**Background**
Children from about six want a toy that performs on command. We need a remote-control dancing humanoid toy with its own handset. It glides and shuffles its feet to music, with lights in its face and chest. It is used indoors on dry, hard floors and tables. We plan 200,000 sets a year.

**Goals**
- Glide forward and back at 0.1 to 0.25 m/s, and spin on the spot.
- Step in place: one foot moves at least 30 mm ahead of the other, with both soles level.
- Arms turn all the way round at the shoulder by hand, and stay where they are left.
- Nine commands from a cordless handset, received from 6 m on every side of the robot.
- Factory cost of a set below 6 US dollars, without cells.

**Constraints**
- The robot, arms hanging, fits a space 260 mm high, 210 mm wide and 105 mm deep. The handset fits 120 x 60 x 30 mm.
- The set weighs at most 550 g with its cells.
- The robot runs at 4.5 V. Robot and handset take IEC LR6 (AA) cells, up to 14.5 mm in diameter and 50.5 mm long.
- With one foot held, the other takes 30 N at the sole, in any level direction, without damage.
- Small trim pieces stay on at a pull of 90 N.
- EN 71-1 and IEC 62115 apply. Cells are reached only with a tool, and whatever secures their covers cannot get lost.

# The design

**What the brief asks in numbers**

I plan for a 369 g robot: 300 g plus three 23 g cells. Each foot then carries 1.8 N. The hard loads come from the child: 30 N at a sole 97 mm below the hip is 2.9 N m sideways.

**1. It rolls, and the legs only follow**

True walking needs powered hips and ankles, at least four drives with position sensing, and spinning would take still more. The cost aim rules that out. I put one motor and one driven wheel in each foot, with a free roller at the toe. Both motors together glide, opposed they spin, and pulsed in turn they step. A single motor in the body could not drive the feet separately.

**2. Level feet and an upright body**

- A rigid leg tilted 15 degrees would lift one end of the 56.5 mm wheelbase by 14.6 mm. Each leg shell and an acetal link behind it therefore form a parallelogram, 66 mm from hip to ankle.
- At 15 degrees each way the feet part by 2 x 66 x sin 15° = 34 mm. The link meets the leg's wall there, which is the stop.
- Two free parallelograms would let the body fall forward. A rocker on a central post ties the legs to swing in opposite senses, so the body stays midway between the feet.

**3. Hips that must survive a child**

- Both legs turn on one 5 mm steel axle, 78 mm long. Its section modulus is 12.3 mm³, so 2.9 N m gives 237 MPa. Drawn low-carbon wire yields near 300, annealed near 200, so the order must say drawn. A 4 mm axle would see 463 MPa, too much for low-carbon wire.
- Each leg bears on it over 28 mm. With 0.12 mm of play it rolls by a quarter of a degree.
- Fore and aft, 30 N x 66 mm = 2 N m, or 165 N on the ball of the 12 mm lever. The lever's 5.1 x 4 mm neck sees about 24 MPa in ABS.
- The rocker's post takes both balls, 330 N on a 2.1 mm arm: about 35 MPa. The post belongs to the nylon hip carrier, since the acetal rocker turns on it.

**4. A gearbox that fits a shoe**

- The foot is about 92 mm long, inside the depth limit. The 25 mm motor lies across it, so plain spur gears suffice.
- The motor turns 9,000 rpm free at 4.5 V. Three stages (2 x 3.2 x 3.2) would give 0.53 m/s. A fourth makes 65.5 to 1: 137 rpm on a 22.9 mm stretched tyre, or 0.165 m/s.
- A 5 degree slope and some rolling drag need about 3 mN m at each wheel. The drive is rated at 25 and peaks at 2.6 x 65.5 x 0.65 = 110 mN m. The tyre slips near 11 mN m (1.1 N x 0.9 x 11.4 mm), so a blocked robot does not stall its motors. A wheel held in the fingers does, so each motor has its own resettable fuse.
- Gears are module 0.5 acetal. Compound gears run on 2 mm steel shafts, and the axle runs in greased moulded holes. At this load ball bearings would only add cost.

**5. Arms without motors**

A spigot on each arm is trapped in the torso's seam. A 1.5 mm rubber ring sits in a 1.3 mm gap, squeezed by 13%. An arm of about 31 g needs some 15 mN m to stay level; I expect about 50 from the ring.

**6. Cells in the back**

Two legs cannot share three cells evenly, and the supply would cross moving hips. Three cells side by side need a bay 45.2 mm wide, which the torso has. They sit 12.8 mm behind the middle and shift the balance by only 2.4 mm, against 23.5 mm to the wheel axle. The handset's two cells lie side by side in the lower part of its back.

**7. Infrared, heard from all sides**

Infrared costs less than radio but needs a view. One receiver looks through a dark window at the belt, and a second looks up inside the crest.

The main board stands on the back of the cell bay with its sockets facing forward. Six wires go up the neck. Two 0.9 mm leads pass each hip in a channel beside the axle, then run down the leg with slack at hip and ankle. The head's plugs have 1.5 mm pitch and the others 2 mm, so a head lead cannot enter a motor's or the cells' socket.

**8. Covers and trim that must stay on**

Each door hooks in with two tongues and closes with one screw. The screw is necked, and a washer under the door keeps it there. Visor, chest lens and belt window are heat-staked from inside. Crest and ear caps have flanges trapped in the head.

**Making 200,000 sets a year**

- *Shells, doors, gearboxes, ear caps:* moulded ABS, walls mostly 1.6 mm, 1.5 degrees of general draft, and 3 degrees where core meets cavity beside an opening. Head, torso, arms and handset split front from rear. Legs and feet split left from right, so that their crosswise pins and bores lie along the pull.
- *Lenses, crest, belt window:* moulded tinted polycarbonate.
- *Gears, wheels, rollers, links, rocker:* moulded acetal. *Hip carrier:* moulded nylon. *Tyres:* moulded TPE.
- *Key mat:* pressed silicone with nine bought carbon pills.
- *Shafts, axles, rod:* cut or headed from low-carbon wire and nickel-plated. What is pressed on sits on knurls.
- *Contacts:* stamped steel, nickel-plated, with coiled springs.
- *Boards:* etched FR4, machine-placed.
- *Bought:* 130-size motors, 28 mm speaker, switch, LEDs, receivers, friction rings, screws.

**Assembly and service**

1. Press on the pinions; fill and close the gearboxes; press on the tyred wheels.
2. Close each foot round roller, gearbox and link, then each leg round its foot.
3. Press axle and rod into the carrier, slide on both legs, and screw down the rocker. The legs are now one unit.
4. Close the arms and stretch on their rings. Build the head with visor, crest, ear caps, board and speaker. Stake lens and belt window into the chest, and fix its receiver.
5. Fit contacts, switch and main board in the torso's rear half, then legs, arms and head.
6. Plug in the leads, test, and close the chest with four screws from behind.
7. Build the handset; fit cells and doors.

For service, the same four screws free the chest and give access to the board and plugs.

**Check against the brief**

- *Robot's space:* met with the feet side by side, about 230 x 185 x 92 mm of 260 x 210 x 105; missed at full stride, when the feet take up about 126 mm of depth. To stay inside, a foot could be only 105 - 34 = 71 mm long, too short for this wheelbase with its wheel and roller. Question to the buyer, to be answered before the foot moulds are ordered: must the limit hold in mid-step too?
- *Handset's space:* met, about 104 x 51 x 26 mm of 120 x 60 x 30.
- *Mass:* to be tested; 450 g is planned, of which the handset's 35 g is an estimate.
- *Speed:* met: 0.165 m/s unloaded, less about 3% on a 5 degree slope, lies within 0.1 to 0.25.
- *Hard floors and tables:* to be tested; the soles ride about 1 mm clear.
- *Spin:* to be tested. Opposed wheels first part the feet to their stops.
- *Step:* the stops allow 34 mm with level soles, apart from pivot play; whether the pulses use 30 mm of it is to be tested.
- *Arms:* turning all the way round is met, as nothing stops the spigot; staying put is to be tested.
- *Nine commands:* met, nine keys. *6 m on every side:* to be tested.
- *Lights and music:* met, with an LED in face and chest and a speaker in the head.
- *4.5 V and AA cells:* met: 3 x 1.5 V, and bays 14.8 mm deep with 53.4 mm between contacts for cell and spring.
- *30 N at a foot:* missed on paper, fore and aft. At full stride one link's head takes both legs' load, 2 x 30 N x 66 mm x cos 15° / 11 mm = 348 N. On the 5.6 x 1.6 mm edge of the leg's stop that is 39 MPa at best, about where ABS yields. The stop must be thickened before release, then tested along with the rocker's post, the links and the carrier's press fits.
- *90 N on trim:* to be tested.
- *Cells behind a tool, screws kept:* met: the threads, 2.3 and 1.7 mm, are wider than their washers' holes, 1.8 and 1.3 mm. *Standards:* to be tested.
- *Cost:* not costed. Two motors, plain bearings, infrared and timed moves serve it, but parts, moulds and labour must still be added up against 6 dollars.

I accept these weak spots. Pivot play lets the body pitch by about 1.3 degrees each way. Moves are timed, without sensors, so they drift. Still open is the tyre: it clears its surroundings by less than half a millimetre, and the tolerances there must be added up first. 
One more I do not accept: the two upper screw wells in the back, the two in the back of the head and the rear one in each leg break out of the curved shells in a thin edge, where a child grips the robot and can be cut. The model that follows still has all six lips, and they must be cut back until they are blunt before its release.

design.py (build123d, millimetres) builds the pieces and their assembly, and ends with product, the parts list, where each made piece names the folder of its shop programs. Part 1 of 4:

FILE: design.py
"""Remote-control dancing humanoid toy with its infrared handset.

A motor in each foot drives a wheel; the legs are parallelograms that a rocker ties to swing in opposite senses; the arms are posed by hand.
Every shell is drawn as it lies in its mould: the parting face is z = 0, the show side is +z, and y is the height above the floor.
The robot faces -y, and its left side is +x.
"""
import math
from bisect import bisect
from collections import namedtuple
from functools import cache
from itertools import accumulate

from build123d import *


def both(*points):
    """A whole outline from its right half."""
    return [*points, *((-x, y) for x, y in reversed(points) if x)]


def flipped(points):
    return [(-x, y) for x, y in reversed(points)]


def bow(*points):
    """Points on a smooth curve through the given ones."""
    curve = Edge.make_spline([Vector(p) for p in points])
    count = max(round(curve.length / 3), 3)
    return [tuple(curve @ (k / count))[:2] for k in range(count + 1)]


# ---- Axes
SHOULDER_Z = 166
HIP_Z = 97
ANKLE_Z = 31
LINK_Y = 11  # the leg link's pins stand this far behind hip and ankle
STRIDE = 15  # degrees each way
LEG_X = 30  # the seam of each leg
FOOT_X = 32

# ---- Mouldings and their screws
WALL = 1.6
RIB = 1.1
FILLET = 0.6  # in the inside corners of shells, bays and gearbox
DRAFT = 1.5
PLAY = 0.15  # a side, between mouldings
PIVOT_PLAY = 0.12  # on the diameter of the greased pivots of the legs
SEATING = 0.04  # under lenses, speaker and switch
LEAD = 0.3  # the chamfer on bores and pins
PIN_DRAFT = 0.8  # on bosses, ribs and cores
WELL_DRAFT = 1.1
SHUT_OFF = 3  # degrees, where the core shuts on the cavity
LEAD_IN = 10  # degrees
Screw = namedtuple("Screw", "d length head head_h pilot clear well boss peg")  # thread-forming, cross recess, with the holes and boss that it takes
SCREW = Screw(2.3, 8, 4.4, 1.9, 1.8, 2.6, 4.9, 4.8, 4)
SMALL_SCREW = Screw(1.7, 6, 3.2, 1.4, 1.35, 2, 3.5, 3.8, 3.1)
Captive = namedtuple("Captive", "screw neck_d neck_l washer_d")  # a door's screw is necked, and a washer under the door keeps it
DOOR_SCREW, HANDSET_DOOR_SCREW = Captive(SCREW, 1.7, 2.5, 4), Captive(SMALL_SCREW, 1.2, 2, 3.2)
WASHER_T, TAB_FLOOR = 0.5, 1
SEAM_T, SEAM_H = 0.66, 1  # the lip on one half's rim, which enters a rebate in the other's
STUD_D, STUD_HEAD = 2, (3.6, 1.3)  # the lenses' studs are heat-staked inside the shells
PEG_H = 1  # each boss ends in a peg that centres the other half
SEAT_Z = PEG_H + WALL  # the screw head's seat above the parting face
FRONT, REAR = 0, 1
SKY = 45  # above every shell

# ---- Head. Rows: height, half width, front depth, rear depth, fullness
SKULL = ((169.5, 11, 10, 9, 2.3), (174, 17, 16, 14.5, 2.3), (180, 21, 20.5, 19.5, 2.3), (187, 21.8, 23, 23, 2.3), (197, 22, 24.5, 25, 2.3),
         (207, 21.5, 24.5, 24, 2.2), (216, 17, 19, 19, 2))
HELMET = ((199, 22.6, 29.5, 27, (1.8, 2.3)), (204, 22.8, 29.5, 29.5, (1.8, 2.3)), (209, 23.2, 28.5, 32, (1.8, 2.1)), (214, 24, 26, 29.5, (1.8, 2)),
          (219, 20.2, 21.5, 23.5, 1.9),
          (223, 15, 16, 17, 2), (226, 9, 9.5, 10, 2), (227.2, 3, 3, 3.2, 2))
BRIM = (both((0, 200.2), (9, 204.6), (16.5, 206.8), (22, 208.6), (28, 209.5), (28, 234)), both((0, 208), (6, 207.2), (13, 204.8), (18.5, 203),
                                                                                               (22, 208.6), (28, 209.5), (28, 234)))
CREST_LIFT = 2.6
CREST_BAND = (both((0, 197), (7, 200), (8.4, 205.8), (11.2, 214.8), (14.6, 224), (12.5, 234)), both((0, 210), (10, 210), (12.6, 216), (14.6, 224),
                                                                                                    (12.5, 234)))
CREST_ROOM = (both((0, 201.6), (8.4, 205.8), (11.2, 214.8), (14.6, 224), (12.5, 234)), CREST_BAND[REAR])
CREST_PANEL = (both((0, 212.3), (5, 214.5), (9, 224.7), (9, 234)), both((0, 213.5), (6.5, 213.5), (9, 224.7), (9, 234)))
CREST_W, CREST_SILL = 18, 224
SILL_LIP_Z = (10.6, 12)  # a lip inside each half ends the sill on a land
CREST_STEM, CREST_FLANGE = 1, (11.2, 7, 1.2)  # the flange's half width, half length and thickness
CREST = ((-16.2, -2.5, 2.5, 0.9, 2), (-14, -10, 10, 2, 2), (-9, -12.5, 12.5, 4.5, 2), (0, -13.6, 13.6, 6.1, 2), (9, -12.8, 12.8, 4.6, 2),
         (15, -10.5, 10.5, 1.9, 2), (16.8, -7, 7, 0.9, 2))  # rows along it
VISOR = both((0, 187.6), (10.4, 190.9), (14.7, 197.5), (16.4, 206.8), (9, 204.6), (0, 200.2))
VISOR_SEAT, VISOR_TOP = -0.5, 0.9
VISOR_STUDS = [(way * 11.8, 201.6, 17.2) for way in (1, -1)]  # x, y, and z of the pad under the staked head
VISOR_LUG = [(8.6, 198.4), (18, 198.4), (18, 209), (8.6, 209)]  # the wall stays in each upper corner of the window, and carries a pad
LENS_LEDGE, DOT_PITCH = 1.5, 2.8
CHEEK = [(12.2, 190.2), (15.4, 196.8), (18.6, 198.4), (19.2, 186), (12.2, 180.5)]
CHIN = ((0, ((172.2, 0), (172.7, 24.5), (183.5, 29.5), (186.7, 26), (187.1, 0))),
        (10.6, ((177.8, 0), (178.2, 20.5), (187.6, 24), (190, 22.5), (190.4, 0))),
        (13.8, ((180.5, 0), (180.9, 18.5), (188, 21), (190, 20), (190.4, 0))))  # x, then its section (height, depth)
CHIN_FILLET = 0.5  # in the creases inside it
EAR_Z, EAR_X = 197, 26.2
EAR = ((17, 12.9), (21.5, 12.8), (EAR_X, 8.8))  # x, radius; rounded between the last two
EAR_CAP_D, EAR_CAP_DOME, EAR_FLANGE_D, EAR_FLANGE_X = 15.4, 1.8, 18, 23
NECK_R, NECK_DEPTH, NECK_FLANGE_R, NECK_FLANGE_T = 7.5, 4, 10.5, 2
SHELF_X, SHELF_Y = 13.2, (167.1, 169.1)  # the torso's shelf that the neck is keyed in
HEAD_SCREWS = [(-18.2, 211.5), (18.2, 211.5)]
JAW_SEAM = (172, 183)  # the lips' stretch
GRILLE_Z, GRILLE_HOLE, GRILLE_RINGS = 196, 2.2, ((4.9, 8), (9.8, 12))
NAPE_LINES = ([(10.4, 201.2), (14, 201.2), (19.2, 203)], [(5.2, 193.4), (13.5, 193.4), (16.6, 194.4), (19.2, 196.8)])
NAPE_DIMPLE = (0, 182)
SPEAKER_D, SPEAKER_H, SPEAKER_Z = 28, 5, 16.3
VISOR_BOARD, VISOR_BOARD_Y, VISOR_BOARD_Z, VISOR_SCREW_Y, VISOR_LED_Y = (16, 31), 204.5, 12, 211, 194.5
CREST_RECEIVER_Z, CREST_LEGS_Z = 226, 217.4  # a receiver looks up inside the crest, on legs that are bent into the visor board
BOARD_T, BOARD_R = 1.2, 1.5

# ---- Cell bays, for IEC LR6 (AA) cells
CELL_D, CELL_L, CELL_PITCH = 14.3, 50.3, 15
CONTACT_T, SPRING_FITTED, SPRING_D, DIMPLE = 0.5, 3.1, 4.6, (2.4, 0.6)  # the dimple's flat and height; it reaches the shortest pip of an LR6 cell past the lip
BAY_L = CELL_L + SPRING_FITTED + 2 * CONTACT_T + DIMPLE[1]
BAY_DEEP, BAY_WALL, TAIL_W = 14.8, 1.2, 3
GROOVE, LIP_H = 0.75, 4.2  # each contact plate stands in a groove behind a lip, as high as the dividers
Bay = namedtuple("Bay", "cells y floor tongues")  # y: its lower end; tongues: x of the door's tongues
BAY = Bay(3, 112.8, 5.6, (-14, 14))
TONGUE_W, TONGUE_Z = 6, (-2.9, -1.5)  # below the door's seat

# ---- Torso
TRUNK = ((107, 20, 18, 18, 2.6), (113, 26, 19.5, 19.6, (2.6, 3.2)), (120, 27.2, 20, 21.2, (2.6, 4)), (126, 27, 20.3, 22, (2.6, 4.2)),
         (131, 28, 21.3, 22.6, (2.6, 4.2)), (139, 32.8, 23, 23.4, (2.7, 3.7)),
         (145, 34.3, 24, 24, (2.9, 3.5)), (155, 34.3, 24.2, 24.3, (3, 3.5)), (165, 34.3, 21.8, 24, (3, 3.5)), (172, 34.2, 18, 22, (3.1, 3.4)),
         (177, 33, 13, 16.5, 3.3), (179.8, 29.6, 7, 9, 3.3))
PELVIS = ((83.2, 9, 5, 5, 5), (84, 13.5, 8, 8, 5), (86.2, 17.8, 11.5, 12, 5), (90, 18.2, 15, 15.8, 5.5), (97, 18.2, 17.5, 18.3, 6),
          (104, 18.2, 17.8, 18.4, 6), (112, 18.2, 16, 16, 5))
BELT = ((94, 31, 21.6, 20.6, 2.4), (110, 32.1, 22.2, 21.2, 2.4), (126, 32.5, 21.6, 21, 2.4))
BELT_BAND = both((0, 96.5), (11, 98.3), (18.7, 103.2), (26.1, 108.5), (38, 117), (38, 124.5), (31.3, 120.9), (20.7, 114.6), (12.7, 111.8), (0, 110.8))
BELT_RIM = [(31, 124.6), (20.9, 121.3), (19.1, 118.4), (9, 116.6), (9, 109), (20, 111), (31, 118)]
BUCKLE = ((0, ((81.2, 0), (81.6, 13), (86, 20), (92, 26), (112, 26), (119, 22.6), (119.5, 0))),
          (6.5, ((81.3, 0), (81.7, 12.5), (86.5, 19), (94.2, 26), (111.4, 26), (118.4, 22.2), (118.9, 0))),
          (11, ((96, 0), (96.4, 15), (97.5, 20.6), (100, 22.8), (110.5, 23), (117.2, 21), (117.6, 0))),
          (12.9, ((106, 0), (106.3, 15), (106.8, 20), (108, 21.2), (111, 21.3), (112.4, 20.4), (112.8, 0))))
LOIN = ((0, ((81.2, 0), (81.6, 12.5), (87, 18.8), (98, 23), (112.2, 23.2), (112.6, 0))),
        (6.5, ((81.3, 0), (81.7, 12), (87, 18.3), (98, 22.8), (112.2, 23), (112.6, 0))),
        (13.5, ((100, 0), (100.3, 14), (100.7, 20.5), (103, 21.7), (112.2, 22.2), (112.6, 0))))
BELT_WINDOW, BELT_WINDOW_Z = both((0, 92.9), (5.3, 95.5), (6.5, 105.9), (4.9, 110.5), (0, 111)), 25.2
WINDOW_STUDS = [(0, y, 23.6) for y in (95.4, 109)]
WINDOW_DOME = ((88, -7, 7, 1.3, 2), (96, -9, 9, 2.3, 2), (105, -9.5, 9.5, 2.6, 2), (115, -8, 8, 1.6, 2))
COLLAR_LIFT = 2.1
COLLAR = (both(*bow((0, 135), (12.6, 138.1), (19.9, 146), (25.4, 156), (29.4, 169), (30.2, 180)), (29.6, 187), (22, 187),
               *bow((21.9, 177), (20.5, 172), (16.5, 167.5), (7, 163.4)), (4.8, 166.8), (0, 166.8)),
          [(29.6, 187), (22, 187), (21.9, 177), (16, 167), (24, 167), (29.8, 175), (30.2, 180)])
CHEST_ROOM = both((0, 138), (11, 140.6), (17.5, 148), (22, 158), (22, 164), (15, 164), (6, 160.6), (0, 160.6))
CHEST_LENS = both(*bow((0, 139.6), (7.5, 140.4), (12.8, 144.4), (15.4, 151.4), (17, 164.2)), *bow((15, 166), (8, 161.7), (0, 160.1)))
CHEST_SEAT, CHEST_TOP = 1.5, 3.1
CHEST_STUDS = [(13.2, 158.6, 22.4), (-13.2, 158.6, 22.4), (0, 142.8, 23)]
THROAT = both((0, 167.6), (5.6, 167.6), (7.2, 165), (12, 170.4), (15.8, 178.5), (0, 178.5))
RIB_PAD = ([(37, 138), (23.5, 142.7), (21.2, 138.6), (32, 131.8)], [(37, 139.2), (22, 139.4), (22, 133.4), (32, 132.6)])
BELLY_BAND = [(31, 130), (22, 133), (14.5, 134.6), (12, 131), (20, 129.8), (31, 126.6)]
BELLY_PLATE, BELLY_DIMPLE = both((0, 130.6), (7.7, 132.1), (11.1, 129.2), (11.1, 123.8), (7.6, 122.2), (7.6, 116)), (0, 124.9)
TORSO_SCREWS = [(way * x, y) for x, y in ((30, 146), (27.6, 114.4)) for way in (1, -1)]
SHOULDER_X, SHOULDER_SEAT_X, SHOULDER_R = 34.3, 31, 7.8
RING_RELIEF = (0.5, 2.6, 20)  # the shoulder's bore flares at the seam, so that the ring isn't nipped: width, depth, angle
HIP_X, HIP_SEAT_X, HIP_R, THIGH_R = 18.2, 15, 5, 12.7  # THIGH_R: the room for the thigh under the belt
TORSO_BEARINGS = ((SHOULDER_SEAT_X, SHOULDER_X, SHOULDER_Z, SHOULDER_R), (HIP_SEAT_X, HIP_X, HIP_Z, HIP_R + PLAY))  # from, to, height, radius
FLANK_SEAM, YOKE_SEAM = (122, 140.5), [(27.6, TRUNK[-1][0]), (23.4, TRUNK[-1][0])]  # the lips' stretches
RECEIVER, RECEIVER_Y, RECEIVER_Z, RECEIVER_LEGS = (6, 6.6, 3), 102.2, 22.6, 2.8  # its legs stand this far off its middle
RECEIVER_SIGHT = 32  # the hole before it widens by this angle
MAIN_BOARD, MAIN_BOARD_Y, MAIN_BOARD_Z, MAIN_SCREW_X, CHEST_LED_Y = (46, 38), 142.5, 3.2, 19.3, 150  # on posts of the rear half
MAIN_SCREWS = [(way * MAIN_SCREW_X, MAIN_BOARD_Y) for way in (1, -1)]
MAIN_PROPS = [(0, MAIN_BOARD_Y + way * 17) for way in (1, -1)]  # behind the rows of sockets
SWITCH_AT, SWITCH, SWITCH_Z, SWITCH_LEVER, SWITCH_TRAVEL = (28, 160.7), (4.4, 8.6, 4.5), 15.3, (3, 3, 6), 2
SWITCH_PITCH, SWITCH_PINS = 2, 2  # its pins are clipped to this length, clear of the arm's flange
SWITCH_PROP = [(-25.4, 155.8), (-25.4, 161.6), (-26.8, 161.6), (-26.8, 157.3), (-28.2, 157.3), (-28.2, 155.8)]  # an angle rib of the front half backs the switch
SWITCH_POCKET = [(25.2, 154.6), (31.4, 154.6), (31.4, 166.4), (25.2, 166.4)]  # its mirror image lies round the spare hole
COLLAR_LINE = [(18.4, 176), (16.6, 173.4), (13.8, 170.4)]
SPARE_HOLE = (-28.6, 160, 4.6)
DOOR = ((105, -47, 47, 22.8, 3), (130, -40, 40, 23.7, 3), (152, -36.5, 36.5, 24.6, 3), (176, -42, 42, 23.4, 3))
DOOR_SCREW_Y, DOOR_TAB_W, DOOR_TAB_T, DOOR_RECESS_Y = 107.3, 8.6, 2.7, 103
BACKPACK = both((0, 129.5), (7.4, 129.5), (11.6, 157), (9, 163.5), (0, 163.5))
BACKPACK_DENT = both((0, 132.5), (5, 132.5), (8.2, 153.5), (5.5, 155), (4, 151.8), (0, 151.8))
BACKPACK_STUD = both((0, 153.4), (2, 153.4), (3.8, 156.4), (2, 159.4), (0, 159.4))
SIDE_STUD = [(6.2, 156.2), (8.4, 154.4), (10.2, 156.4), (8.8, 158.6)]
BACKPACK_VENTS = (147.6, 149.2)
DOOR_STRAP = [(26, 167), (26, 171), (18, 171), (8, 160), (8, 149.4), (13, 150.6)]
DOOR_LINES = ([(10.5, 143), (15, 141), (17, 131), (22.5, 129)], [(4.6, 112.6), (4.6, 121), (9, 122), (10.5, 127), (17, 126)],
              [(6, 115.4), (9, 117), (22.5, 117.4)])
DOOR_COLLAR_LINE = both((0, 164.8), (6, 165.2), (10, 166.6), (12.4, 168.6))

# ---- Arm. Rows: height, inner edge, outer edge, front depth, rear depth, fullness
PAULDRON = ((143, 31, 45, 6.5, 6.5, 2.6), (149, 29, 57, 13, 13, 2.5), (156, 27, 67.5, 17, 17, 2.4), (162, 26, 69.9, 18.6, 18.6, 2.3),
            (168, 26, 69.2, 18.3, 18.3, 2.3), (174.2, 28.5, 66.4, 16, 16, 2.3),
            (178, 33, 62.8, 13.2, 13.2, 2.3), (181, 37.6, 60, 10, 10, 2.3), (183, 42, 57, 6.5, 6.5, 2.2), (184, 46, 53, 2.6, 2.6, 2.2))
PAULDRON_EDGE = [(34.6, 190), (34.6, 143.8), (42.8, 143.5), (44.8, 148.5), (45.2, 153), (48.8, 160.2), (54, 164.2), (59.3, 161), (64.9, 158.4),
                 (76, 156.6), (76, 190)]
PAULDRON_STRIP = [(55, 187), (52.6, 178.3), (50.8, 176), (44.7, 173.2), (32, 172.3), (32, 168.6), (44.5, 168.6), (46.2, 167.5), (56.8, 170.8),
                  (61.2, 178), (65, 184.5)]
PAULDRON_RIM = [(75, 164.6), (69, 166.3), (59.6, 171), (55, 169.5), (47.5, 166), (43.5, 158), (41.5, 150), (47, 148), (54, 159), (75, 153)]
PAULDRON_TAB = [(42.6, 162.7), (41.4, 165.9), (32, 166), (32, 154.6), (36.6, 154.6)]
UPPER_ARM = ((120, 53, 69, 11, 10, 2.3), (131, 50.8, 68, 12, 11, 2.3), (139, 49.8, 66.3, 10.8, 10.8, 2.3), (144.4, 47.8, 65, 10.4, 10.4, 2.3),
             (149.5, 43.8, 64.2, 11, 11, 2.3), (155, 41.5, 64, 12.5, 12.5, 2.3),
             (162, 41, 65.3, 14, 14, 2.3), (171, 43, 62, 11, 11, 2.3))
FOREARM = ((96, 54, 78, 14.6, 14.6, 2.3), (100, 52, 82, 16.4, 16.4, 2.3), (105.6, 49.6, 86, 17.8, 17.8, 2.3), (112, 48.4, 87.6, 18.4, 18.4, 2.3),
           (117.4, 48, 86, 18.2, 18.2, 2.3), (125, 47.8, 81.6, 17, 17, 2.3), (132, 48.6, 76.8, 15.2, 15, 2.3),
           (138, 50.3, 73, 13.2, 12.8, 2.3), (145, 53, 69.8, 10.6, 10.2, 2.3), (151, 56, 66.8, 8, 8, 2.3))
FOREARM_EDGE = ([(44, 94), (94, 106.4), (94, 148), (65.6, 149.6), (66.2, 143), *bow((66, 139), (59.4, 135), (51.6, 133.6)), (50.4, 137), (44, 138)],
                [(44, 94), (94, 106.4), (94, 148), (65.6, 149.6), (63.5, 141), (57, 137.4), (44, 137.4)])
ELBOW_PAD = [(64, 142), (53, 138), *bow((52, 131), (53.8, 127.2), (58.2, 125), (64.2, 126.8), (67, 132.6), (66.9, 138))]
FOREARM_BAND = [(74.2, 138), (74.2, 130.4), (76.1, 124.2), (74.4, 119.2), (69.9, 117.6), (69.5, 110.8), (71.2, 106), (81.4, 108), (81.8, 122),
                (88, 126), (80, 140)]
FOREARM_LINES = ([[(64.9, 125.2), (70.5, 117.6)]], [[(55, 134), (56.6, 126), (60.6, 119.4), (69.2, 116)], [(61.6, 138), (61, 130)]])
PAULDRON_DIMPLE = (44.4, 164.4)
CUFF_AT, CUFF_TILT = (70.2, 106.9), 14
CUFF = ((-10.2, 15.6, 15.4, 15.4, 2.3), (-8, 18.6, 18.2, 18.2, 2.3), (-3, 20.7, 19.9, 19.9, 2.3), (-0.8, 21.2, 20.3, 20.3, 2.3),
        (0, 20.8, 19.9, 19.9, 2.3))
PALM = ((87.4, 63, 82, 6, 6, 2.4), (88.6, 59, 87, 10.6, 10.6, 2.6), (91, 57.4, 89, 13, 13, 2.8), (96, 57.2, 88.4, 13.6, 13.6, 2.8),
        (104, 59.5, 84, 12.8, 12.8, 2.6))
FINGERS = ((68.3, 74.2, 77.6, 5, 5, 2.6), (69.6, 72.3, 81.6, 9.6, 9.6, 2.6), (73, 71.3, 86.4, 12.4, 12.4, 2.6), (77, 72.2, 89.6, 13.6, 13.6, 2.6),
           (83, 74, 92, 14.2, 14.2, 2.6), (88.8, 71, 91.5, 14.2, 14.2, 2.6),
           (94, 68, 90.4, 13.8, 13.8, 2.6), (102, 67, 86.4, 11.5, 11.5, 2.6))
THUMB = ((75.1, 64.6, 67.4, 3.4, 3.4, 2.3), (76.2, 63, 68.6, 6, 6, 2.3), (78.3, 61.2, 69.3, 7.8, 7.8, 2.3), (83.4, 57.6, 68.2, 9.8, 9.8, 2.3),
         (88.7, 56.9, 70, 11.6, 11.6, 2.3), (97, 57.6, 71, 10.6, 10.6, 2.3))
KNUCKLE_BAR = [(94, 96.4), (87.6, 94.2), (85.4, 92.3), (86.2, 88.4), (95, 88.4)]
FINGER_LINES = ([(72.5, 81.6), (81, 81), (93, 79.4)], [(74.5, 92), (79.5, 86.6), (85, 84.8), (94, 86)])
THUMB_LINE = [(55.6, 81.6), (69.6, 82.6)]
ARM_SCREWS = [(42, 177), (56.2, 142.5), (64.5, 100.4)]
ARM_SEAMS = ((PAULDRON, True, 162, 180), (FOREARM, False, 105, 130), (FOREARM, True, 114, 138), (FINGERS, True, 72, 84))  # the lips' stretches
SPIGOT_BORE, SPIGOT_FLANGE = 3.6, (27.8, 28.8, 30.8, 9.6)  # radius; where its root and its rim start, where it ends, radius
SPIGOT_RIBS, SPIGOT_RIB_X = 5.4, 44  # two ribs, so far off the axis, back the spigot's root
RING, RING_X = (13, 1.5), 32.65  # the friction ring's bore and cord, squeezed by 13%, and its place

# ---- Leg; x runs rearward. Rows: height, front edge, rear edge, outer depth, inner depth, fullness
OUTER, INNER = 0, 1
THIGH = ((60, -10, 13, 10, 10.4, (3, 4)), (70, -10.6, 13.8, 10.6, 12.2, (3, 4)), (78, -11.2, 14.3, 10.7, 12.4, (3, 4)),
         (85, -13, 16, 11.7, 11.5, (3, 4)), (93, -13.8, 16.6, 12.1, 11.4, (3, 4)),
         (98, -13, 15.6, 12, 11.3, (3, 3.6)), (101, -11.8, 14.2, 11.4, 10.8, (3, 3.2)), (104, -9.6, 11.6, 9.2, 9.4, 3),
         (107, -6, 7.2, 6.6, 7.2, 2.8), (108.4, -2.4, 3.2, 4, 4.6, 2.6))
SHIN = ((8, -26.6, 28.6, 26.7, 21.9, (3.5, 5.2)), (20, -26, 28, 26.9, 21.9, (3.5, 5.2)), (33, -24.6, 26.6, 26, 21.1, (3.1, 4.4)),
        (41, -22, 24, 24.1, 19.6, (2.8, 3.5)), (52, -17, 18.8, 18.6, 17.9, (2.6, 2.8)),
        (61, -12.8, 14.8, 13.6, 16, 2.6), (65.6, -10.8, 13.4, 11, 13.2, 2.7), (67.6, -8.4, 10.8, 8.4, 8.6, 2.7))
SKIRT_EDGE = [(-32, 75), (-32, 35), *bow((-25.6, 33.4), (-21, 31), (-17, 26.4), (-14, 20.6), (-8.5, 14.6)), (-5.5, 12.6), (6, 12.6),
              *bow((9, 14.8), (14.6, 21.4), (18.6, 28), (22, 34.4), (26.4, 37.8)), (34, 39.6), (34, 75)]
SHIN_GUARDS = ([(-34, 75), (-34, 40), (-27, 38.6), (-20, 36), (-9.6, 29), (10, 29.6), (20, 39.6), (29, 43.6), (36, 45), (36, 75)],  # each overlaps the one below it
               [(-34, 75), (-34, 56), (-23, 55), *bow((-17.5, 52), (-10, 45.4), (0, 42), (11, 45.4), (19, 52)), (25, 55.4), (36, 56), (36, 75)])
GUARD_LIFT = 0.55
SHIN_STRIPE = [(-4.4, 67), (4.4, 67), (7.6, 42), (8.6, 8), (-8.6, 8), (-7.6, 42)]
SHIN_DOTS = ((61, 4.4), (54.2, 5.2), (46.4, 6.2))  # height, diameter
LOUVRES, LOUVRE_W = (18, 21.6, 25.2, 28.8, 32.4), 10
KNEE_PAD = ((59.6, -15.4, 2, 6.8, 7.4, 6), (63, -16.2, 2, 8.6, 10, 6), (70, -15.2, 2, 7, 9, 6), (76.4, -14.4, 2, 5.6, 7.8, 6),
            (77.8, -13, 2, 5, 7.2, 6))
KNEE_JEWEL = ((50.4, -20.4, -8, 1.6, 1.8, 3.5), (52, -20.8, -8, 3.2, 3.5, 3.5), (59.4, -18.8, -8, 4.3, 4.9, 3.5), (66.8, -17.4, -8, 2.5, 3.2, 3.5))
SHIN_PLATES = (((31, -27.2, -6, 9, 10.6, 7), (44.6, -23, -6, 7, 8.4, 7)), ((35, 6, 28, 10, 10.6, 7), (50, 6, 22.6, 8, 8.4, 7)))
KNEE_Z, KNEE_DISC_D, KNEE_DEPTH, KNEE_NOTCHES = 72.6, 12.6, (12.2, 15.6), 8
KNEE_BAND = [(3, 70), (19, 69.4), (19, 78.4), (3, 77)]
THIGH_STEP = [(5.6, 86.2), (2.8, 95), (-1, 95)]
THIGH_LINE, THIGH_PANEL, THIGH_PANEL_DEPTH = [(-16, 85), (19, 85)], [(-17, 88.6), (-4, 88.6), (-2, 91), (-2, 101), (-5, 103.6), (-17, 103.6)], 2.3
LEG_SCREWS = [(0, KNEE_Z), (-17.2, 40), (18.8, 44.4)]
LEG_SEAMS = ((THIGH, False, 80, 103), (THIGH, True, 69, 83), (SHIN, False, 45, 57), (SHIN, True, 51, 62))  # the lips' stretches
LINK_HEAD_D, LINK_HEAD_W, LINK_T, LINK_W, LINK_EYE_D, LINK_X = 10, 9, 3, 4.4, 7, 23.5
LINK_PATH = [(LINK_Y, HIP_Z), (8.2, 86), (7, 78), (7, 60), (LINK_Y, 38), (LINK_Y, ANKLE_Z)]  # cranked to pass the knee
SLOT_Z = LEG_X - LINK_X - LINK_HEAD_W / 2 - 0.3  # here the core meets the slide in the link's window
SLOT_FOOT = 86  # the window's lower edge, behind the stop
ANKLE_PIN_D, ANKLE_PIN_L, ANKLE_FACE, LINK_PIN_D = 5, 2.8, 20.6, 4

# ---- Hips: each leg turns on one steel axle, in both its halves, and each link on a steel rod; a carrier holds the two apart
Shaft = namedtuple("Shaft", "d length chamfer collar")  # collar: diameter, from, to; what is pressed on stops against it
HIP_HUB, ROD_HUB = (9.4, 6), (7, 8)  # the carrier's: diameter, half length
HIP_AXLE = Shaft(5, 78, 0.6, (6.4, HIP_HUB[1], HIP_HUB[1] + 1.2))
LINK_ROD = Shaft(3, 55, 0.4, (4.2, ROD_HUB[1], ROD_HUB[1] + 1))
HIP_BOSS_D, HIP_BOSS_Z, WIRE_WAY = 8.4, 3, (2.2, 1.15)  # the boss is in the outer half; the motor's wires pass beside the axle
HIP_FLANGE_D, HIP_FLANGE_T, HIP_FLANGE_Z, HIP_LAND = 14, 4, LEG_X - HIP_SEAT_X + 0.3, 2.8  # the axle bears on the land
LEVER_L, LEVER_W, BALL_D, BALL_TOP = 12, 5.1, 7, 2.2
ROCKER_T, ROCKER_W, ROCKER_POST_D, ROCKER_WINDOW = 3.8, (15, 12), 6, (2.8, 3.5)  # widths at hub and end; the window before and past the ball
ROCKER_ARM = LEG_X - HIP_FLANGE_Z - HIP_FLANGE_T / 2
POST_TOP, ROCKER_WASHER = LEVER_L + ROCKER_T / 2 + 0.1, (7.5, 0.6)  # above the hip axis; the collar of the screw on the post
CARRIER_WEB, CARRIER_EAR, CARRIER_EAR_W = 3, (7.5, 9.5, -10.2, -1), 15.2  # the ears' faces behind and ends above the hip axis
CARRIER_SCREWS = [(way * 5, HIP_Z - 7.5) for way in (1, -1)]

# ---- Foot; x runs rearward. Rows: place along it, top, half width, fullness
FOOT = ((-48, 8.6, 4.5, 2.2), (-46.4, 12, 10.6, 2.3), (-41, 18, 17.2, 2.3), (-33, 22.8, 20.4, 2.7), (-24, 25.6, 21.4, 4.5), (-12, 25.8, 21.5, 5.3),
        (6, 26, 21.5, 5.4), (17, 26, 21.4, 4.2), (27, 25.8, 21.2, 3),
        (35, 22.6, 20.4, 2.8), (40.5, 18, 18.2, 2.9), (43.5, 12.6, 12.6, 2.9))
FOOT_WIDEST, SOLE_Z, SOLE_CHAMFER = 5.5, 1, 1.9
INSTEP = ((-20.4, 15, 28.2, 9), (-16.4, 12, 32.4, 15.4), (-11, 10, 37.6, 18.8), (-4, 9, 40, 20.1), (8, 9, 40, 20.1), (15, 10, 37.6, 18.6),
          (18, 12, 32.6, 16.2), (19.8, 14, 29.4, 13))  # place, bottom, top, half width
WELTS = ([(-52, -3), (-13, -3), (-17, 8.4), (-30, 10.4), (-52, 10.4)], [(48, -3), (13, -3), (17, 7.4), (48, 8.4)])
TOE_LINE = [(-47, 15.4), (-34, 15.4), (-24, 13.4)]
HEEL_LINE = [(42, 19), (30, 19), (22, 17)]
SOLE_LUG = [(-3.5, 3.6), (3.5, 3.6), (3, 8.4), (-3, 8.4)]
FOOT_SCREWS = [(-42, 6.4), (39, 13)]
FOOT_SEAMS, SOLE_SEAM = ((-39, -22), (23, 35)), (-25.5, 12.5)  # the lips' stretches on toe and heel, and on the sole
HEEL_LIP_Z, HEEL_LIP_ANGLE = 8.8, 20  # the rear lip of the heel's well is cut back, or it would end in a knife edge
ANKLE_NOTCH = [(-2.5, 35), (14.2, 35), (14.8, 31.6), (21, 31.6), (21, 45), (-2.5, 45)]  # for the link and the motor's wires
ROLLER_AT, ROLLER_D, ROLLER_W = (-33, 4.5), 9, 21.6
BEARING_X, WHEEL_WINDOW = ROLLER_W / 2 + 0.3, (8.4, 9)  # the window's half length and half width
AXLE_D, AXLE_L, SHAFT_L, SHAFT_CHAMFER, RUN, SLIP = 2, 30, 15, 0.25, 0.15, 0.08  # the play of what runs on a steel shaft, and of its seats

# ---- Drive in each foot: four spur stages of 2 x 3.2 x 3.2 x 3.2 = 65.5 to 1
MODULE, SHIFT, BACKLASH = 0.5, 0.3, 0.06
MOTOR_TEETH, WHEEL_TEETH, PINION_TEETH = 16, 32, 10
GEAR_W, GEAR_STEP, THRUST_D, END_PLAY = 2.4, 2.7, 4.2, 0.1  # each gear runs between two thrust collars
GATE_R, GATE_WELL = 4.3, (3, 0.7)  # the gears are gated in a sunk ring (width, depth), and the wheel on its web
WHEEL_D = 22.5  # the tyre as moulded; stretched on its wheel it still clears the heel's screw boss
WHEEL_W, HUB_D, PRESS, TYRE_STRETCH = 6, 19, 0.04, 0.025  # pinion, axle gear and wheel are pressed on knurls
RIDGE_W, RIDGE_H = 2.4, 0.5  # round the wheel, to keep the tyre on
MOTOR_AT, GEAR_HEIGHTS = (-16, 12), (13, 19, 13, WHEEL_D / 2)
CASE_X, CASE_WALL, MOTOR_FACE_X, LID_H = 3.8, 1.2, 9.2, 2.6  # from the foot's middle plane
HEADROOM, LID_RELIEF = 0.5, 0.3  # over each wheel, so that its teeth clear the case's fillet; in the lid, facing the axle gear's gate
WHEEL_X = CASE_X - LID_H - 0.2 - WHEEL_W / 2
JOURNAL_D, PINION_HUB_D, PINION_FLOOR = 3, 4.4, 0.8  # wheel and gear stop against the axle's journal, and the pinion's blind bore on the motor's shaft
GEAR_SHAFT, ROLLER_SHAFT = (Shaft(AXLE_D, length, SHAFT_CHAMFER, None) for length in (SHAFT_L, AXLE_L))
AXLE = Shaft(AXLE_D, AXLE_L, SHAFT_CHAMFER, (JOURNAL_D, WHEEL_X + WHEEL_W / 2, CASE_X + GEAR_STEP - GEAR_W))
GEAR_ROOM_D = MODULE * (WHEEL_TEETH + 2 - 2 * SHIFT) + 0.6
CASE_SCREWS, LUG_AT, LUG_X, LUG_PIN_D = [(-8.5, 23.2), (15, 23.8)], (-29.7, 14.5), 10.6, 3
MOTOR_D, MOTOR_FLATS, MOTOR_L, MOTOR_CAP, MOTOR_TABS, MOTOR_TAB_X, MOTOR_SHAFT_L, MOTOR_BOSS = 20.1, 15.1, 25, 5, 3, 6.6, 9, (6.1, 1.6)  # size 130 can

# ---- Handset
HANDSET_AT = (118, -10)
HANDSET = both((0, 0), (12, 0), (19.4, 5), (20, 9), (21.3, 24.5), (19.6, 30), (19.3, 38), (20.8, 49), (24.4, 57), (24.4, 68), (23.6, 74),
               (23.2, 92.5), (18.6, 100), (12.3, 101.5), (0, 101.5))
HANDSET_EDGE = (((0, 0), (2, 0.1), (4.4, 1.2), (5.6, 2.9)), ((0, 0), (13, 0.25), (16.2, 1.1), (17.5, 2.2)))  # depth, and how far the outline has drawn in
HANDSET_BAY = Bay(2, 7, 1.2, (-7.5, 7.5))
HANDSET_SCREWS = [(way * x, y) for x, y in ((18, 24), (19, 88)) for way in (1, -1)]
HANDSET_SEAMS = ([(19.5, 32), (19.3, 38), (20.8, 49), (23, 54)], [(24.4, 60), (24.4, 68), (23.6, 74), (23.4, 82)])  # the lips' stretches
HANDSET_END_SEAM = [(-10, 0), (10, 0)]
HANDSET_DOOR_SCREW_Y, HANDSET_TAB_W, HANDSET_CUP_D, HANDSET_RECESS_Y = 66.8, 7, 5.7, 69.6
GRIP = [(24.4, 93), (19.6, 91), (16, 85.6), (16, 69.4), (19.6, 64), (25.4, 58.4), (25.4, 68), (24.4, 71)]
GRIP_DENT = [(22.6, 87), (18.6, 84), (18.6, 71.6), (22.6, 69)]
CORNER_DENT = [(14.4, 89.6), (17.6, 92.4), (14.4, 95.8)]
WAIST_LINE = [(20.6, 59.6), (17.4, 52.6), (16, 44), (15.8, 39.6)]
BACK_LINE = [(9.6, 64.6), (10.6, 66.8), (17, 67.6)]
HOOD_NUB = [(8.6, 101), (11, 101), (11, 104.4), (9.4, 104.4)]
BUMPER = both((0, 3), (6.8, 3), (6.6, 4.9), (0, 4.9))
PANEL_BADGE = both((0, 39), (3.6, 39), (5.2, 40.2), (3.6, 41.4), (0, 41.4))
HOOD = both((0, 93.6), (9.4, 93.6), (11.8, 101), (11.4, 103.4), (0, 103))
KEY_PANEL = both(*bow((0, 44.4), (8, 46.6), (13.6, 52.4), (15.8, 60)), (15.8, 66), (14.4, 68), (14.4, 88), (13, 89.6), (12.4, 97), (10, 93), (0, 93))
PANEL_STRIPE = [(3.6, 47), (3.6, 20), (7, 14.4), (7.6, 3.6), (11.2, 3.6), (13.2, 8.6), (9.6, 19.6), (9.8, 42), (14, 54), (8, 54)]
PANEL_LINES = (27.4, 34, 40)
PANEL_BAR = both((0, 5.4), (6.4, 5.4), (6, 14), (2.9, 19.6), (2.9, 33), (4, 34.6), (4, 37.6), (0, 37.6))
FINGER_SLOTS = [[(12.4, y), (16.2, y - 4.4)] for y in (36.6, 30.2, 23.8)]
KEY_Y = 73.6
CROSS_KEY = [(-3.8, 4.7), (0, 5.6), (3.8, 4.7), (5.6, 6.9), (5, 11.6), (0, 12.8), (-5, 11.6), (-5.6, 6.9)]  # about the middle key
CORNER_KEY = [(3.2, 17.5), (3.4, 14.6), (7.2, 12.8), (10, 9.4), (12.4, 10.6), (12.6, 17.5)]
MODE_KEY_D, KEY_TOP, KEY_PADS = 8.2, 7.6, (8.8, (8.8, 14.6))  # the pads' radius in the cross, and a corner pad's place
MAT_T, KEY_WEB, PILL_D, PILL_T, KEY_TRAVEL = 1.6, 0.55, 3.4, 0.5, 0.35
AIRWAY_W, AIRWAY_H = 1.5, 0.3  # a groove under each column of keys lets their air out and in
HANDSET_BOARD, HANDSET_BOARD_Y = (31, 44), 76.3
BOARD_PINS, BOARD_PIN_D = [(13.3, 81.4), (-13.3, 81.4)], 1.8
TAB_WINDOW, TAB_WINDOW_Y = (4.6, 4.4), 60.1  # in the board, for the folded tail of the bridge
MAT_RIBS, BOARD_RIBS = ((56, 78), (85, 97)), (78.4, 96)
INDICATOR_Y, EMITTER_Y = 91, 99.2

# ---- Contacts and bought parts
CONTACT_W, CONTACT_TOP = 11, 4.5
TAIL_ROOT, TAIL_BEND, TAB_L = 1, 0.25, 2  # the tail is folded under the floor of the bay: straight length, inner radius, tab
SPRING_WIRE, SPRING_FREE, SPRING_COILS = 0.4, 7.3, 3
LED_3, LED_5, LED_PITCH, LEG_WIRE = (3, 5.2), (5, 8.6), 2.54, 0.5
WIRE_D, WIRE_BEND, SOCKET_H, SOCKET_PITCH = 0.9, 3.2, 6, 2  # AWG 26 thin-wall leads and JST PH sockets
HEAD_LEADS, HEAD_PITCH = ("visor", "speaker"), 1.5  # these have JST ZH plugs, which fit neither the cells' socket nor a motor's
SOCKETS = {"supply": (-16, 14.5), "visor": (-4.6, 14.5), "speaker": (4.8, 14.5), "receiver": (14.6, 14.5), "left motor": (15, -14.5),
           "right motor": (-15, -14.5)}  # on the main board
OVER_BOARD = 163.6  # here the leads pass between the main board and the neck
VISOR_SOCKET, HANDSET_SOCKET = (0, -2), (8.5, -6)


Form = namedtuple("Form", "skin room pegs cored sunk", defaults=((), (), ()))
Form.__doc__ = "A shell: its outer body, the room inside, what stands past the parting face, and what the core's and the cavity's steel cut from it."


def half(rows, side):
    """One half's rows (y, x0, x1, depth, n) from (y, x0, x1, front, rear, n) or, if centred, (y, half width, front, rear, n). n: 2 is an ellipse, 6 nearly square."""
    rows = [r if len(r) == 6 else (r[0], -r[1], *r[1:]) for r in rows]
    return tuple((*r[:3], r[3 + side], r[5][side] if isinstance(r[5], tuple) else r[5]) for r in rows)

def evenly(rows, count):
    """Rows at even steps, on curves that pass through the given ones and never overshoot them."""
    steps = [math.hypot(b[0] - a[0], max(abs(v - u) for u, v in zip(a[1:4], b[1:4]))) for a, b in zip(rows, rows[1:])]
    rates = [[(v - u) / h for u, v in zip(a, b)] for a, b, h in zip(rows, rows[1:], steps)]
    slopes = [rates[0], *([2 * p * q / (p + q) if p * q > 0 else 0 for p, q in zip(a, b)] for a, b in zip(rates, rates[1:])), rates[-1]]
    run, out = [0, *accumulate(steps)], []
    for i in range(count):
        s = i * run[-1] / (count - 1)
        k = min(bisect(run, s), len(steps)) - 1
        t, h = (s - run[k]) / steps[k], steps[k]
        out.append(tuple((1 + 2 * t) * (1 - t) ** 2 * a + t * (1 - t) ** 2 * h * p + t * t * (3 - 2 * t) * b + t * t * (t - 1) * h * q
                         for a, b, p, q in zip(rows[k], rows[k + 1], slopes[k], slopes[k + 1])))
    return out


def row_at(rows, y):
    k = min(max(bisect(rows, y, key=lambda r: r[0]), 1), len(rows) - 1)
    t = min(max((y - rows[k - 1][0]) / (rows[k][0] - rows[k - 1][0]), 0), 1)
    return tuple(a + (b - a) * t for a, b in zip(rows[k - 1], rows[k]))


@cache
def grown(rows, by):
    """Fine rows of the body that lies `by` outside the given one (inside, if negative)."""
    fine, way, out = evenly(rows, 160), math.copysign(1, by), []
    if not by:
        return fine
    low, high = rows[0][0] - by * (0.9 if by > 0 else 1), rows[-1][0] + by * (0.9 if by > 0 else 1)
    for k in range(161):
        y = low + (high - low) * (1 - math.cos(math.pi * k / 160)) / 2
        near = [(row_at(fine, at), abs(by) * math.cos(a)) for a in (math.radians(d) for d in range(-90, 91, 5))
                if rows[0][0] <= (at := y + abs(by) * math.sin(a)) <= rows[-1][0]]
        x0, x1, depth = (sign * way * max(sign * way * r[i] + reach for r, reach in near) for i, sign in ((1, -1), (2, 1), (3, 1)))
        if x1 - x0 > 2 and depth > 1:
            out.append((y, x0, x1, depth, row_at(fine, y)[4]))
    return out


def lean(row, draft=DRAFT):
    return min(math.tan(math.radians(draft)) * row[3], 0.2 * (row[2] - row[1]))


def rake(rows, y):
    """How far a section leans toward the middle of its body, per mm of depth: this drafts both ends."""
    return math.tan(math.radians(DRAFT)) * (1 - 2 * (y - rows[0][0]) / (rows[-1][0] - rows[0][0]))


def section(row, tilt, below, spans, draft):
    y, x0, x1, depth, n = row
    fine = []
    for k in range(241):
        c, rise = math.cos(k * math.pi / 240), math.sin(k * math.pi / 240) ** (2 / n) if 0 < k < 240 else 0
        z = (depth + below) * rise - below
        fine.append(((x0 + x1) / 2 + ((x1 - x0) / 2 - lean(row, draft) * rise) * math.copysign(abs(c) ** (2 / n), c), y + tilt * z, z))
    run = [0, *accumulate(map(math.dist, fine, fine[1:]))]
    spots = [(bisect(run, s := run[-1] * k / spans) - 1, s) for k in range(1, spans)]
    points = [fine[0], *(tuple(a + (b - a) * (s - run[i]) / (run[i + 1] - run[i]) for a, b in zip(fine[i], fine[i + 1])) for i, s in spots), fine[-1]]
    side = 1.5 * lean(row, draft) / depth
    ways = [Vector(-side, way * tilt, way).normalized() * (run[-1] / spans) for way in (1, -1)]
    return Wire([Edge.make_spline(points, ways, parameters=list(range(spans + 1)), scale=False), Edge.make_line(fine[-1], fine[0])])


@cache
def hull(rows, by=0.0, below=0.0, draft=DRAFT):
    """A smooth half body on the parting face, lofted through rows along y, and grown by `by`."""
    fine = grown(rows, by)
    count = min(max(round((rows[-1][0] - rows[0][0]) / 3) + 8, 14), 30)
    spans = 14 if max(r[4] for r in rows) > 2.8 else 8  # a squarish section needs more points than a round one
    back, *flats = Solid.make_loft([section(r, rake(rows, r[0]), below, spans, draft) for r in evenly(fine, count)]).faces()
    return Solid(Shell([back, *(Face(flat.outer_wire()) for flat in flats)])).fix()


def hollow(rows, draft=DRAFT):
    """The room inside a hull."""
    return hull(rows, -WALL, 0.5, draft)


def height(rows, x, y, by=0.0):
    """The hull's surface above a point of the parting face."""
    fine, z = grown(rows, by), 0
    if fine[0][0] <= y <= fine[-1][0]:
        for _ in range(3):
            row = row_at(fine, y - rake(rows, y) * z)
            across = abs(x - (row[1] + row[2]) / 2) / ((row[2] - row[1]) / 2 - lean(row) * z / row[3])
            z = row[3] * max(1 - across ** row[4], 0) ** (1 / row[4])
    return z


def inset(points, by):
    """The outline moved inward."""
    sense = math.copysign(1, sum(a[0] * b[1] - b[0] * a[1] for a, b in zip(points, [*points[1:], points[0]])))
    out = []
    for a, b, c in zip([points[-1], *points], points, [*points[1:], points[0]]):
        u, v = (Vector(b) - Vector(a)).normalized(), (Vector(c) - Vector(b)).normalized()
        shift = Vector(-u.Y - v.Y, u.X + v.X) * (sense * by / max(1 + u.dot(v), 0.3))
        out.append((b[0] + shift.X, b[1] + shift.Y))
    return out


def stroke(path, width, aside=0.0):
    """The outline of a line of some width, whose middle lies `aside` to the left of the path."""
    sides = []
    for a, b, c in zip([path[0], *path], path, [*path[1:], path[-1]]):
        ways = [(Vector(q) - Vector(p)).normalized() for p, q in ((a, b), (b, c)) if p != q]
        u, v = ways[0], ways[-1]
        left = Vector(-u.Y - v.Y, u.X + v.X) / (1 + u.dot(v))
        sides.append((Vector(b) + left * aside, left * (width / 2)))
    return [tuple(p + s)[:2] for p, s in sides] + [tuple(p - s)[:2] for p, s in reversed(sides)]


def ring(outline, by, level, step=1.8):
    """The two halves of a closed curve with softened corners, `by` inside the outline; level is its z, or gives z from x and y."""
    moved, poles, middles = inset(outline, by), [], []
    for k, (a, b) in enumerate(zip(moved, [*moved[1:], moved[0]])):
        count = max(round(math.dist(outline[k], outline[(k + 1) % len(outline)]) / step), 1)
        middles.append((count, len(poles) + count // 2))
        poles += [(a[0] + (b[0] - a[0]) * i / count, a[1] + (b[1] - a[1]) * i / count) for i in range(count)]
    first = max(middles)[1]
    second = max(middles, key=lambda m: min(m[0], 4) * min((m[1] - first) % len(poles), (first - m[1]) % len(poles)))[1]
    poles = [(x, y, level(x, y) if callable(level) else level) for x, y in poles[first:] + poles[:first + 1]]
    cut = (second - first) % (len(poles) - 1)
    return [Edge.make_bspline(p, [0, 0, 0, *range(len(p) - 2), *[len(p) - 3] * 3], 3) for p in (poles[:cut + 1], poles[cut:])]


def ruled(*rings):
    """The solid that is ruled from ring to ring."""
    flanks = [Face.make_surface_from_curves(p, q) for a, b in zip(rings, rings[1:]) for p, q in zip(a, b)]
    for surface in (flank.geom_adaptor() for flank in flanks):  # the same shape in two cubic spans, which booleans cut much faster
        surface.IncreaseDegree(3, 3)
        surface.InsertVKnot(0.5, 1, 1e-9)
    return Solid(Shell([*flanks, Face(Wire(rings[0])), Face(Wire(rings[-1]))])).fix()


def prism(outline, z0, z1, draft=DRAFT, by=0.0, step=1.8):
    """A drafted prism with softened corners: `by` inside the outline at z0, narrower at z1."""
    return ruled(ring(outline, by, z0, step), ring(outline, by + abs(z1 - z0) * math.tan(math.radians(draft)), z1, step))


def slab(outline, z0, z1, draft=PIN_DRAFT):
    """A drafted prism with sharp corners: the outline at z0, narrower at z1."""
    ends = ((outline, z0), (inset(outline, abs(z1 - z0) * math.tan(math.radians(draft))), z1))
    return Solid.make_loft([Wire.make_polygon([(x, y, z) for x, y in points]) for points, z in ends], ruled=True)


def oblong(x0, x1, y0, y1):
    return [(min(x0, x1), y0), (max(x0, x1), y0), (max(x0, x1), y1), (min(x0, x1), y1)]


def about(at, size, by=0.0):
    """A rectangle about a point, `by` larger all round."""
    return oblong(at[0] - size[0] / 2 - by, at[0] + size[0] / 2 + by, at[1] - size[1] / 2 - by, at[1] + size[1] / 2 + by)


def disc(x, y, d):
    return [(x + d / 2 * math.cos(k * math.pi / 6), y + d / 2 * math.sin(k * math.pi / 6)) for k in range(12)]


def pair(outline):
    """An outline and its mirror image."""
    return outline, flipped(outline)


def rib(x0, x1, y0, y1, z=0.0):
    """A rib that hangs from the inside of a shell down to z."""
    return slab(oblong(x0, x1, y0, y1), z, SKY, -PIN_DRAFT)


def post(x, y, d, z0, z1, draft=0.0):
    """A round post of diameter d at z0, narrower by its draft at z1."""
    plane = Plane((x, y, z0), x_dir=(0.6, 0.8, 0), z_dir=(0, 0, z1 - z0))
    if draft:
        return Solid.make_cone(d / 2, d / 2 - abs(z1 - z0) * math.tan(math.radians(draft)), abs(z1 - z0), plane)
    return Solid.make_cylinder(d / 2, abs(z1 - z0), plane)


def turned(profile, y, z=0.0, angle=360):
    """A body of revolution about a line along x, from its profile (x, radius)."""
    points = [(profile[0][0], 0), *profile, (profile[-1][0], 0)]
    face = Face(Wire.make_polygon([(x, y + r, z) if angle < 360 else (x, y, z - r) for x, r in points]))
    return Solid.revolve(face, angle, Axis((0, y, z), (1, 0, 0)))


def side_core(profile, y):
    """A core about a line along x that ends outside a wall; that end leans, since it shuts on the cavity."""
    x, r = profile[-1]
    way = math.copysign(1, x - profile[0][0])
    end = Plane((x, y, r), z_dir=Vector(-way, 0, -math.tan(math.radians(SHUT_OFF))))
    return turned([*profile[:-1], (x + 2 * way, r)], y).split(end)


def die(rows, outline, low, high, wide, narrow):
    """A prism whose flank slants from `wide` outside the outline, `low` above the hull, to `narrow` inside it, `high` above the hull."""
    return ruled(ring(outline, -wide, -3), ring(outline, -wide, lambda x, y: height(rows, x, y, low) - 0.6),
                 ring(outline, narrow, lambda x, y: height(rows, x, y, high) + 0.3), ring(outline, narrow, SKY))


def plates(rows, lift, *outlines, bevel=0.6):
    """Armour plates with bevelled edges that stand `lift` proud of a hull."""
    return [s for o in outlines for s in (die(rows, o, -0.6, lift + 0.6, 0.6 * bevel, (lift + 0.6) * bevel) & hull(rows, lift)).solids()]


def dents(rows, depth, *outlines, over=0.0):
    """Tools for recesses that lie `depth` below a hull's surface, through plates up to `over` high."""
    return [s for o in outlines for s in (die(rows, o, -depth - 0.6, over + 0.6, -0.1, -0.25) - hull(rows, -depth, 0.3)).solids()]


def lines(rows, *paths):
    """Tools for engraved panel lines."""
    return dents(rows, 0.3, *(stroke(p, 0.5) for p in paths))


def coved(room, r=FILLET):
    """A room or cover whose top is rounded into its flanks."""
    top = max(room.faces(), key=lambda face: face.area * face.normal_at().Z)
    return room.solid().fillet(r, [edge for edge in top.edges() if any((edge @ t).Z > 0 for t in (0, 0.5, 1))])


def rooted(fitting, z, r=FILLET):
    """A boss or rib whose root is rounded into a flat wall above z."""
    stub = fitting.split(Plane.XY.offset(z + WALL / 4), Keep.BOTTOM)
    box = stub.bounding_box()
    body = stub + slab(about(tuple(box.center()), tuple(box.size), r + 0.05), z + 0.02, z + WALL / 4, 0)
    return body.fillet(r, body.faces().filter_by(Plane.XY).sort_by(Axis.Z)[-2].inner_wires()[0].edges())


def trimmed_room(rows, outline, step=1.8):
    """The room inside a hull that is cut to an outline."""
    return hollow(rows) & prism(outline, -1, SKY, by=WALL, step=step)


def bosses(places, screw=SCREW, z=0.0):
    return [post(x, y, screw.boss, z, SKY, -PIN_DRAFT) for x, y in places]


def well_bosses(places, screw=SCREW):
    return [post(x, y, screw.well + 2.2, 0, SKY, -WELL_DRAFT) for x, y in places]


def pegs(places, screw=SCREW):
    return [post(x, y, screw.peg, -PEG_H, 0) for x, y in places]


def pilots(places, rows=None, screw=SCREW, z=-PEG_H, through=WALL):
    """Pilot holes for screws that pass `through` so much first, cored down to the wall of the hull that they stand on."""
    least = z + screw.length - through + 0.8
    return [post(x, y, screw.pilot, z - 0.2, max(height(rows, x, y, -WALL) - 1 if rows else 0, least), PIN_DRAFT) for x, y in places]


def sockets(places, screw=SCREW):
    """Flared, to lead the other half's pegs in."""
    return [post(x, y, screw.peg + PLAY, PEG_H, -0.3, -LEAD_IN) for x, y in places]


def wells(places, screw=SCREW):
    return [post(x, y, screw.well, SEAT_Z, SKY, -WELL_DRAFT) + post(x, y, screw.clear, PEG_H, SEAT_Z + 1, -WELL_DRAFT) for x, y in places]


def bore(x, y, d, z0, z1, draft=0.0):
    """A hole from its chamfered mouth at z0 to z1, where its diameter is d."""
    way, mouth = math.copysign(1, z1 - z0), d + 2 * abs(z1 - z0) * math.tan(math.radians(draft))
    return post(x, y, d, z1, z0, -draft) + post(x, y, mouth + 2 * LEAD + 0.2, z0 - way * 0.1, z0 + way * (LEAD + 0.1), 45)


def pivot(x, y, d, z0, z1, nose=LEAD, angle=45):
    """A straight pin for a hole of diameter d, from its root at z0 to its tapered tip at z1."""
    shoulder = z1 - math.copysign(nose, z1 - z0)
    return post(x, y, d - PIVOT_PLAY, z0, shoulder) + post(x, y, d - PIVOT_PLAY, shoulder, z1, angle)


def seam(rows, right, low, high):
    """A stretch of a hull's right or left edge in the parting face, with the inside on its left."""
    count = round((high - low) / 1.5)
    path = [(row_at(grown(rows, 0.0), y)[1 + right], y) for y in (low + (high - low) * k / count for k in range(count + 1))]
    return path if right else path[::-1]


def lips(seams):
    """They stand on the inner half of a rim, and keep the halves flush."""
    return [Solid.extrude(Face(Wire(ring(stroke(path, SEAM_T, WALL - 0.1 - SEAM_T / 2), 0, 0))), (0, 0, -SEAM_H)) for path in seams]


def rebates(seams):
    """The lips' room in the other half's rim."""
    past = lambda end, before: tuple(Vector(end) + (Vector(end) - Vector(before)).normalized())[:2]
    return [prism(stroke([past(*path[:2]), *path, past(path[-1], path[-2])], 2 * SEAM_T, WALL - 0.2), -0.1, SEAM_H + PLAY, 3) for path in seams]


def studs(places, top, staked=True):
    """A lens's studs, from `top` (a function of x and y) down through the shell: with their heads, or as moulded."""
    head_d, head_h = STUD_HEAD
    heads = [post(x, y, head_d, z, z - head_h, 25) for x, y, z in places]
    spare = 0 if staked else heads[0].volume / (math.pi * STUD_D ** 2 / 4)
    return [post(x, y, STUD_D, top(x, y), z - spare) for x, y, z in places] + (heads if staked else [])


def stud_pads(places):
    return [post(x, y, STUD_HEAD[0] + 1.2, z, SKY, -PIN_DRAFT) for x, y, z in places]


def stud_holes(places):
    return [post(x, y, STUD_D + PLAY, z - 0.2, SKY + 1, -PIN_DRAFT) for x, y, z in places]


def faceted(sections, by=0.0):
    """A symmetric faceted body through sections (height, depth) across x, grown by `by`."""
    wires, edge = [], sections[-1][0]
    for x, points in [*((-x, p) for x, p in sections[:0:-1]), *sections]:
        moved, way = inset(list(points), -by), (x > 0) - (x < 0)
        moved[0], moved[-1] = (moved[0][0], -abs(by) / 4), (moved[-1][0], -abs(by) / 4)
        wires.append(Wire.make_polygon([(x + way * (by - 0.02 * z * (abs(x) == edge)), y, z) for y, z in moved]))
    return Solid.make_loft(wires, ruled=True)


def moulding(form):
    with BuildPart() as shell:
        add(form.skin)
        add(form.room, mode=Mode.SUBTRACT)
        if form.pegs:
            add(form.pegs)
        if form.cored or form.sunk:
            add([*form.cored, *form.sunk], mode=Mode.SUBTRACT)
    return shell.part


def mirrored(piece):
    with BuildPart() as other:
        mirror(piece, about=Plane.YZ)
    return other.part


def lens_seat(rows, outline, seat, low, places, corners=()):
    """The tool for a lens's rebate and the window inside it, which leaves a lug with a hole for each stud: round, or filling the given corners."""
    rebate = prism(outline, low, SKY, -PIN_DRAFT, by=-0.1) - hull(rows, seat, 0.3)
    lugs = [prism(o, low - 1, SKY + 1, PIN_DRAFT) for o in corners] or [post(x, y, STUD_HEAD[0] + 2.6, low - 1, SKY + 1, PIN_DRAFT) for x, y, _ in places]
    return rebate.fuse(prism(outline, low, SKY, -PIN_DRAFT, by=LENS_LEDGE).cut(*lugs), *stud_holes(places))


def lens_form(rows, outline, seat, top, places, staked):
    """A curved lens between two surfaces of a hull, with studs and diffusing dots on its inside."""
    middle = [(min(p[i] for p in outline) + max(p[i] for p in outline)) / 2 for i in (0, 1)]
    field = Face(Wire.make_polygon(inset(outline, LENS_LEDGE + 1.4)))
    spots = [(middle[0] + DOT_PITCH * (i + j % 2 / 2), middle[1] + DOT_PITCH * 0.87 * j) for i in range(-6, 7) for j in range(-5, 6)]
    spots = [at for at in spots if field.is_inside(at) and all(math.dist(at, stud[:2]) > 1.3 * STUD_D for stud in places)]
    with BuildPart() as skin:
        add(hull(rows, top))
        add(prism(outline, -1, SKY, PIN_DRAFT, by=-0.15), mode=Mode.INTERSECT)
    with BuildPart() as room:
        add(hull(rows, seat + SEATING, 0.3))
        with Locations(*[(x, y, height(rows, x, y, seat) - 0.8) for x, y in spots]):
            Sphere(1.25, rotation=(-90, 0, 90))
    return Form(skin.part, room.part, studs(places, lambda x, y: height(rows, x, y, (seat + top) / 2), staked))


def ears(profile):
    return [side_core([(way * x, r) for x, r in profile], EAR_Z) for way in (1, -1)]


def ear_bosses():
    with BuildPart() as boss:
        with BuildSketch():
            with BuildLine():
                root = Polyline((EAR[2][0], EAR[2][1]), (EAR_X + 0.15, 0), (EAR[0][0], 0), EAR[0], EAR[1])
                RadiusArc(root @ 1, root @ 0, 6)
            make_face()
        revolve(axis=Axis.X, revolution_arc=180)
        mirror(about=Plane.YZ)
    return Pos(0, EAR_Z) * boss.part


def chin_room():
    """The room inside the chin guard, with its keel and its lower crease rounded."""
    room = faceted(CHIN, -WALL)
    upper = [edge for edge in room.edges() if edge.center().Z > 0]
    keel = [edge for edge in upper if abs(edge.center().X) < 0.1]
    crease = ShapeList(edge for edge in upper if edge.bounding_box().size.X > 2).sort_by(Axis.Y)[:2 * len(CHIN) - 2]
    return room.fillet(CHIN_FILLET, [*crease, *keel])
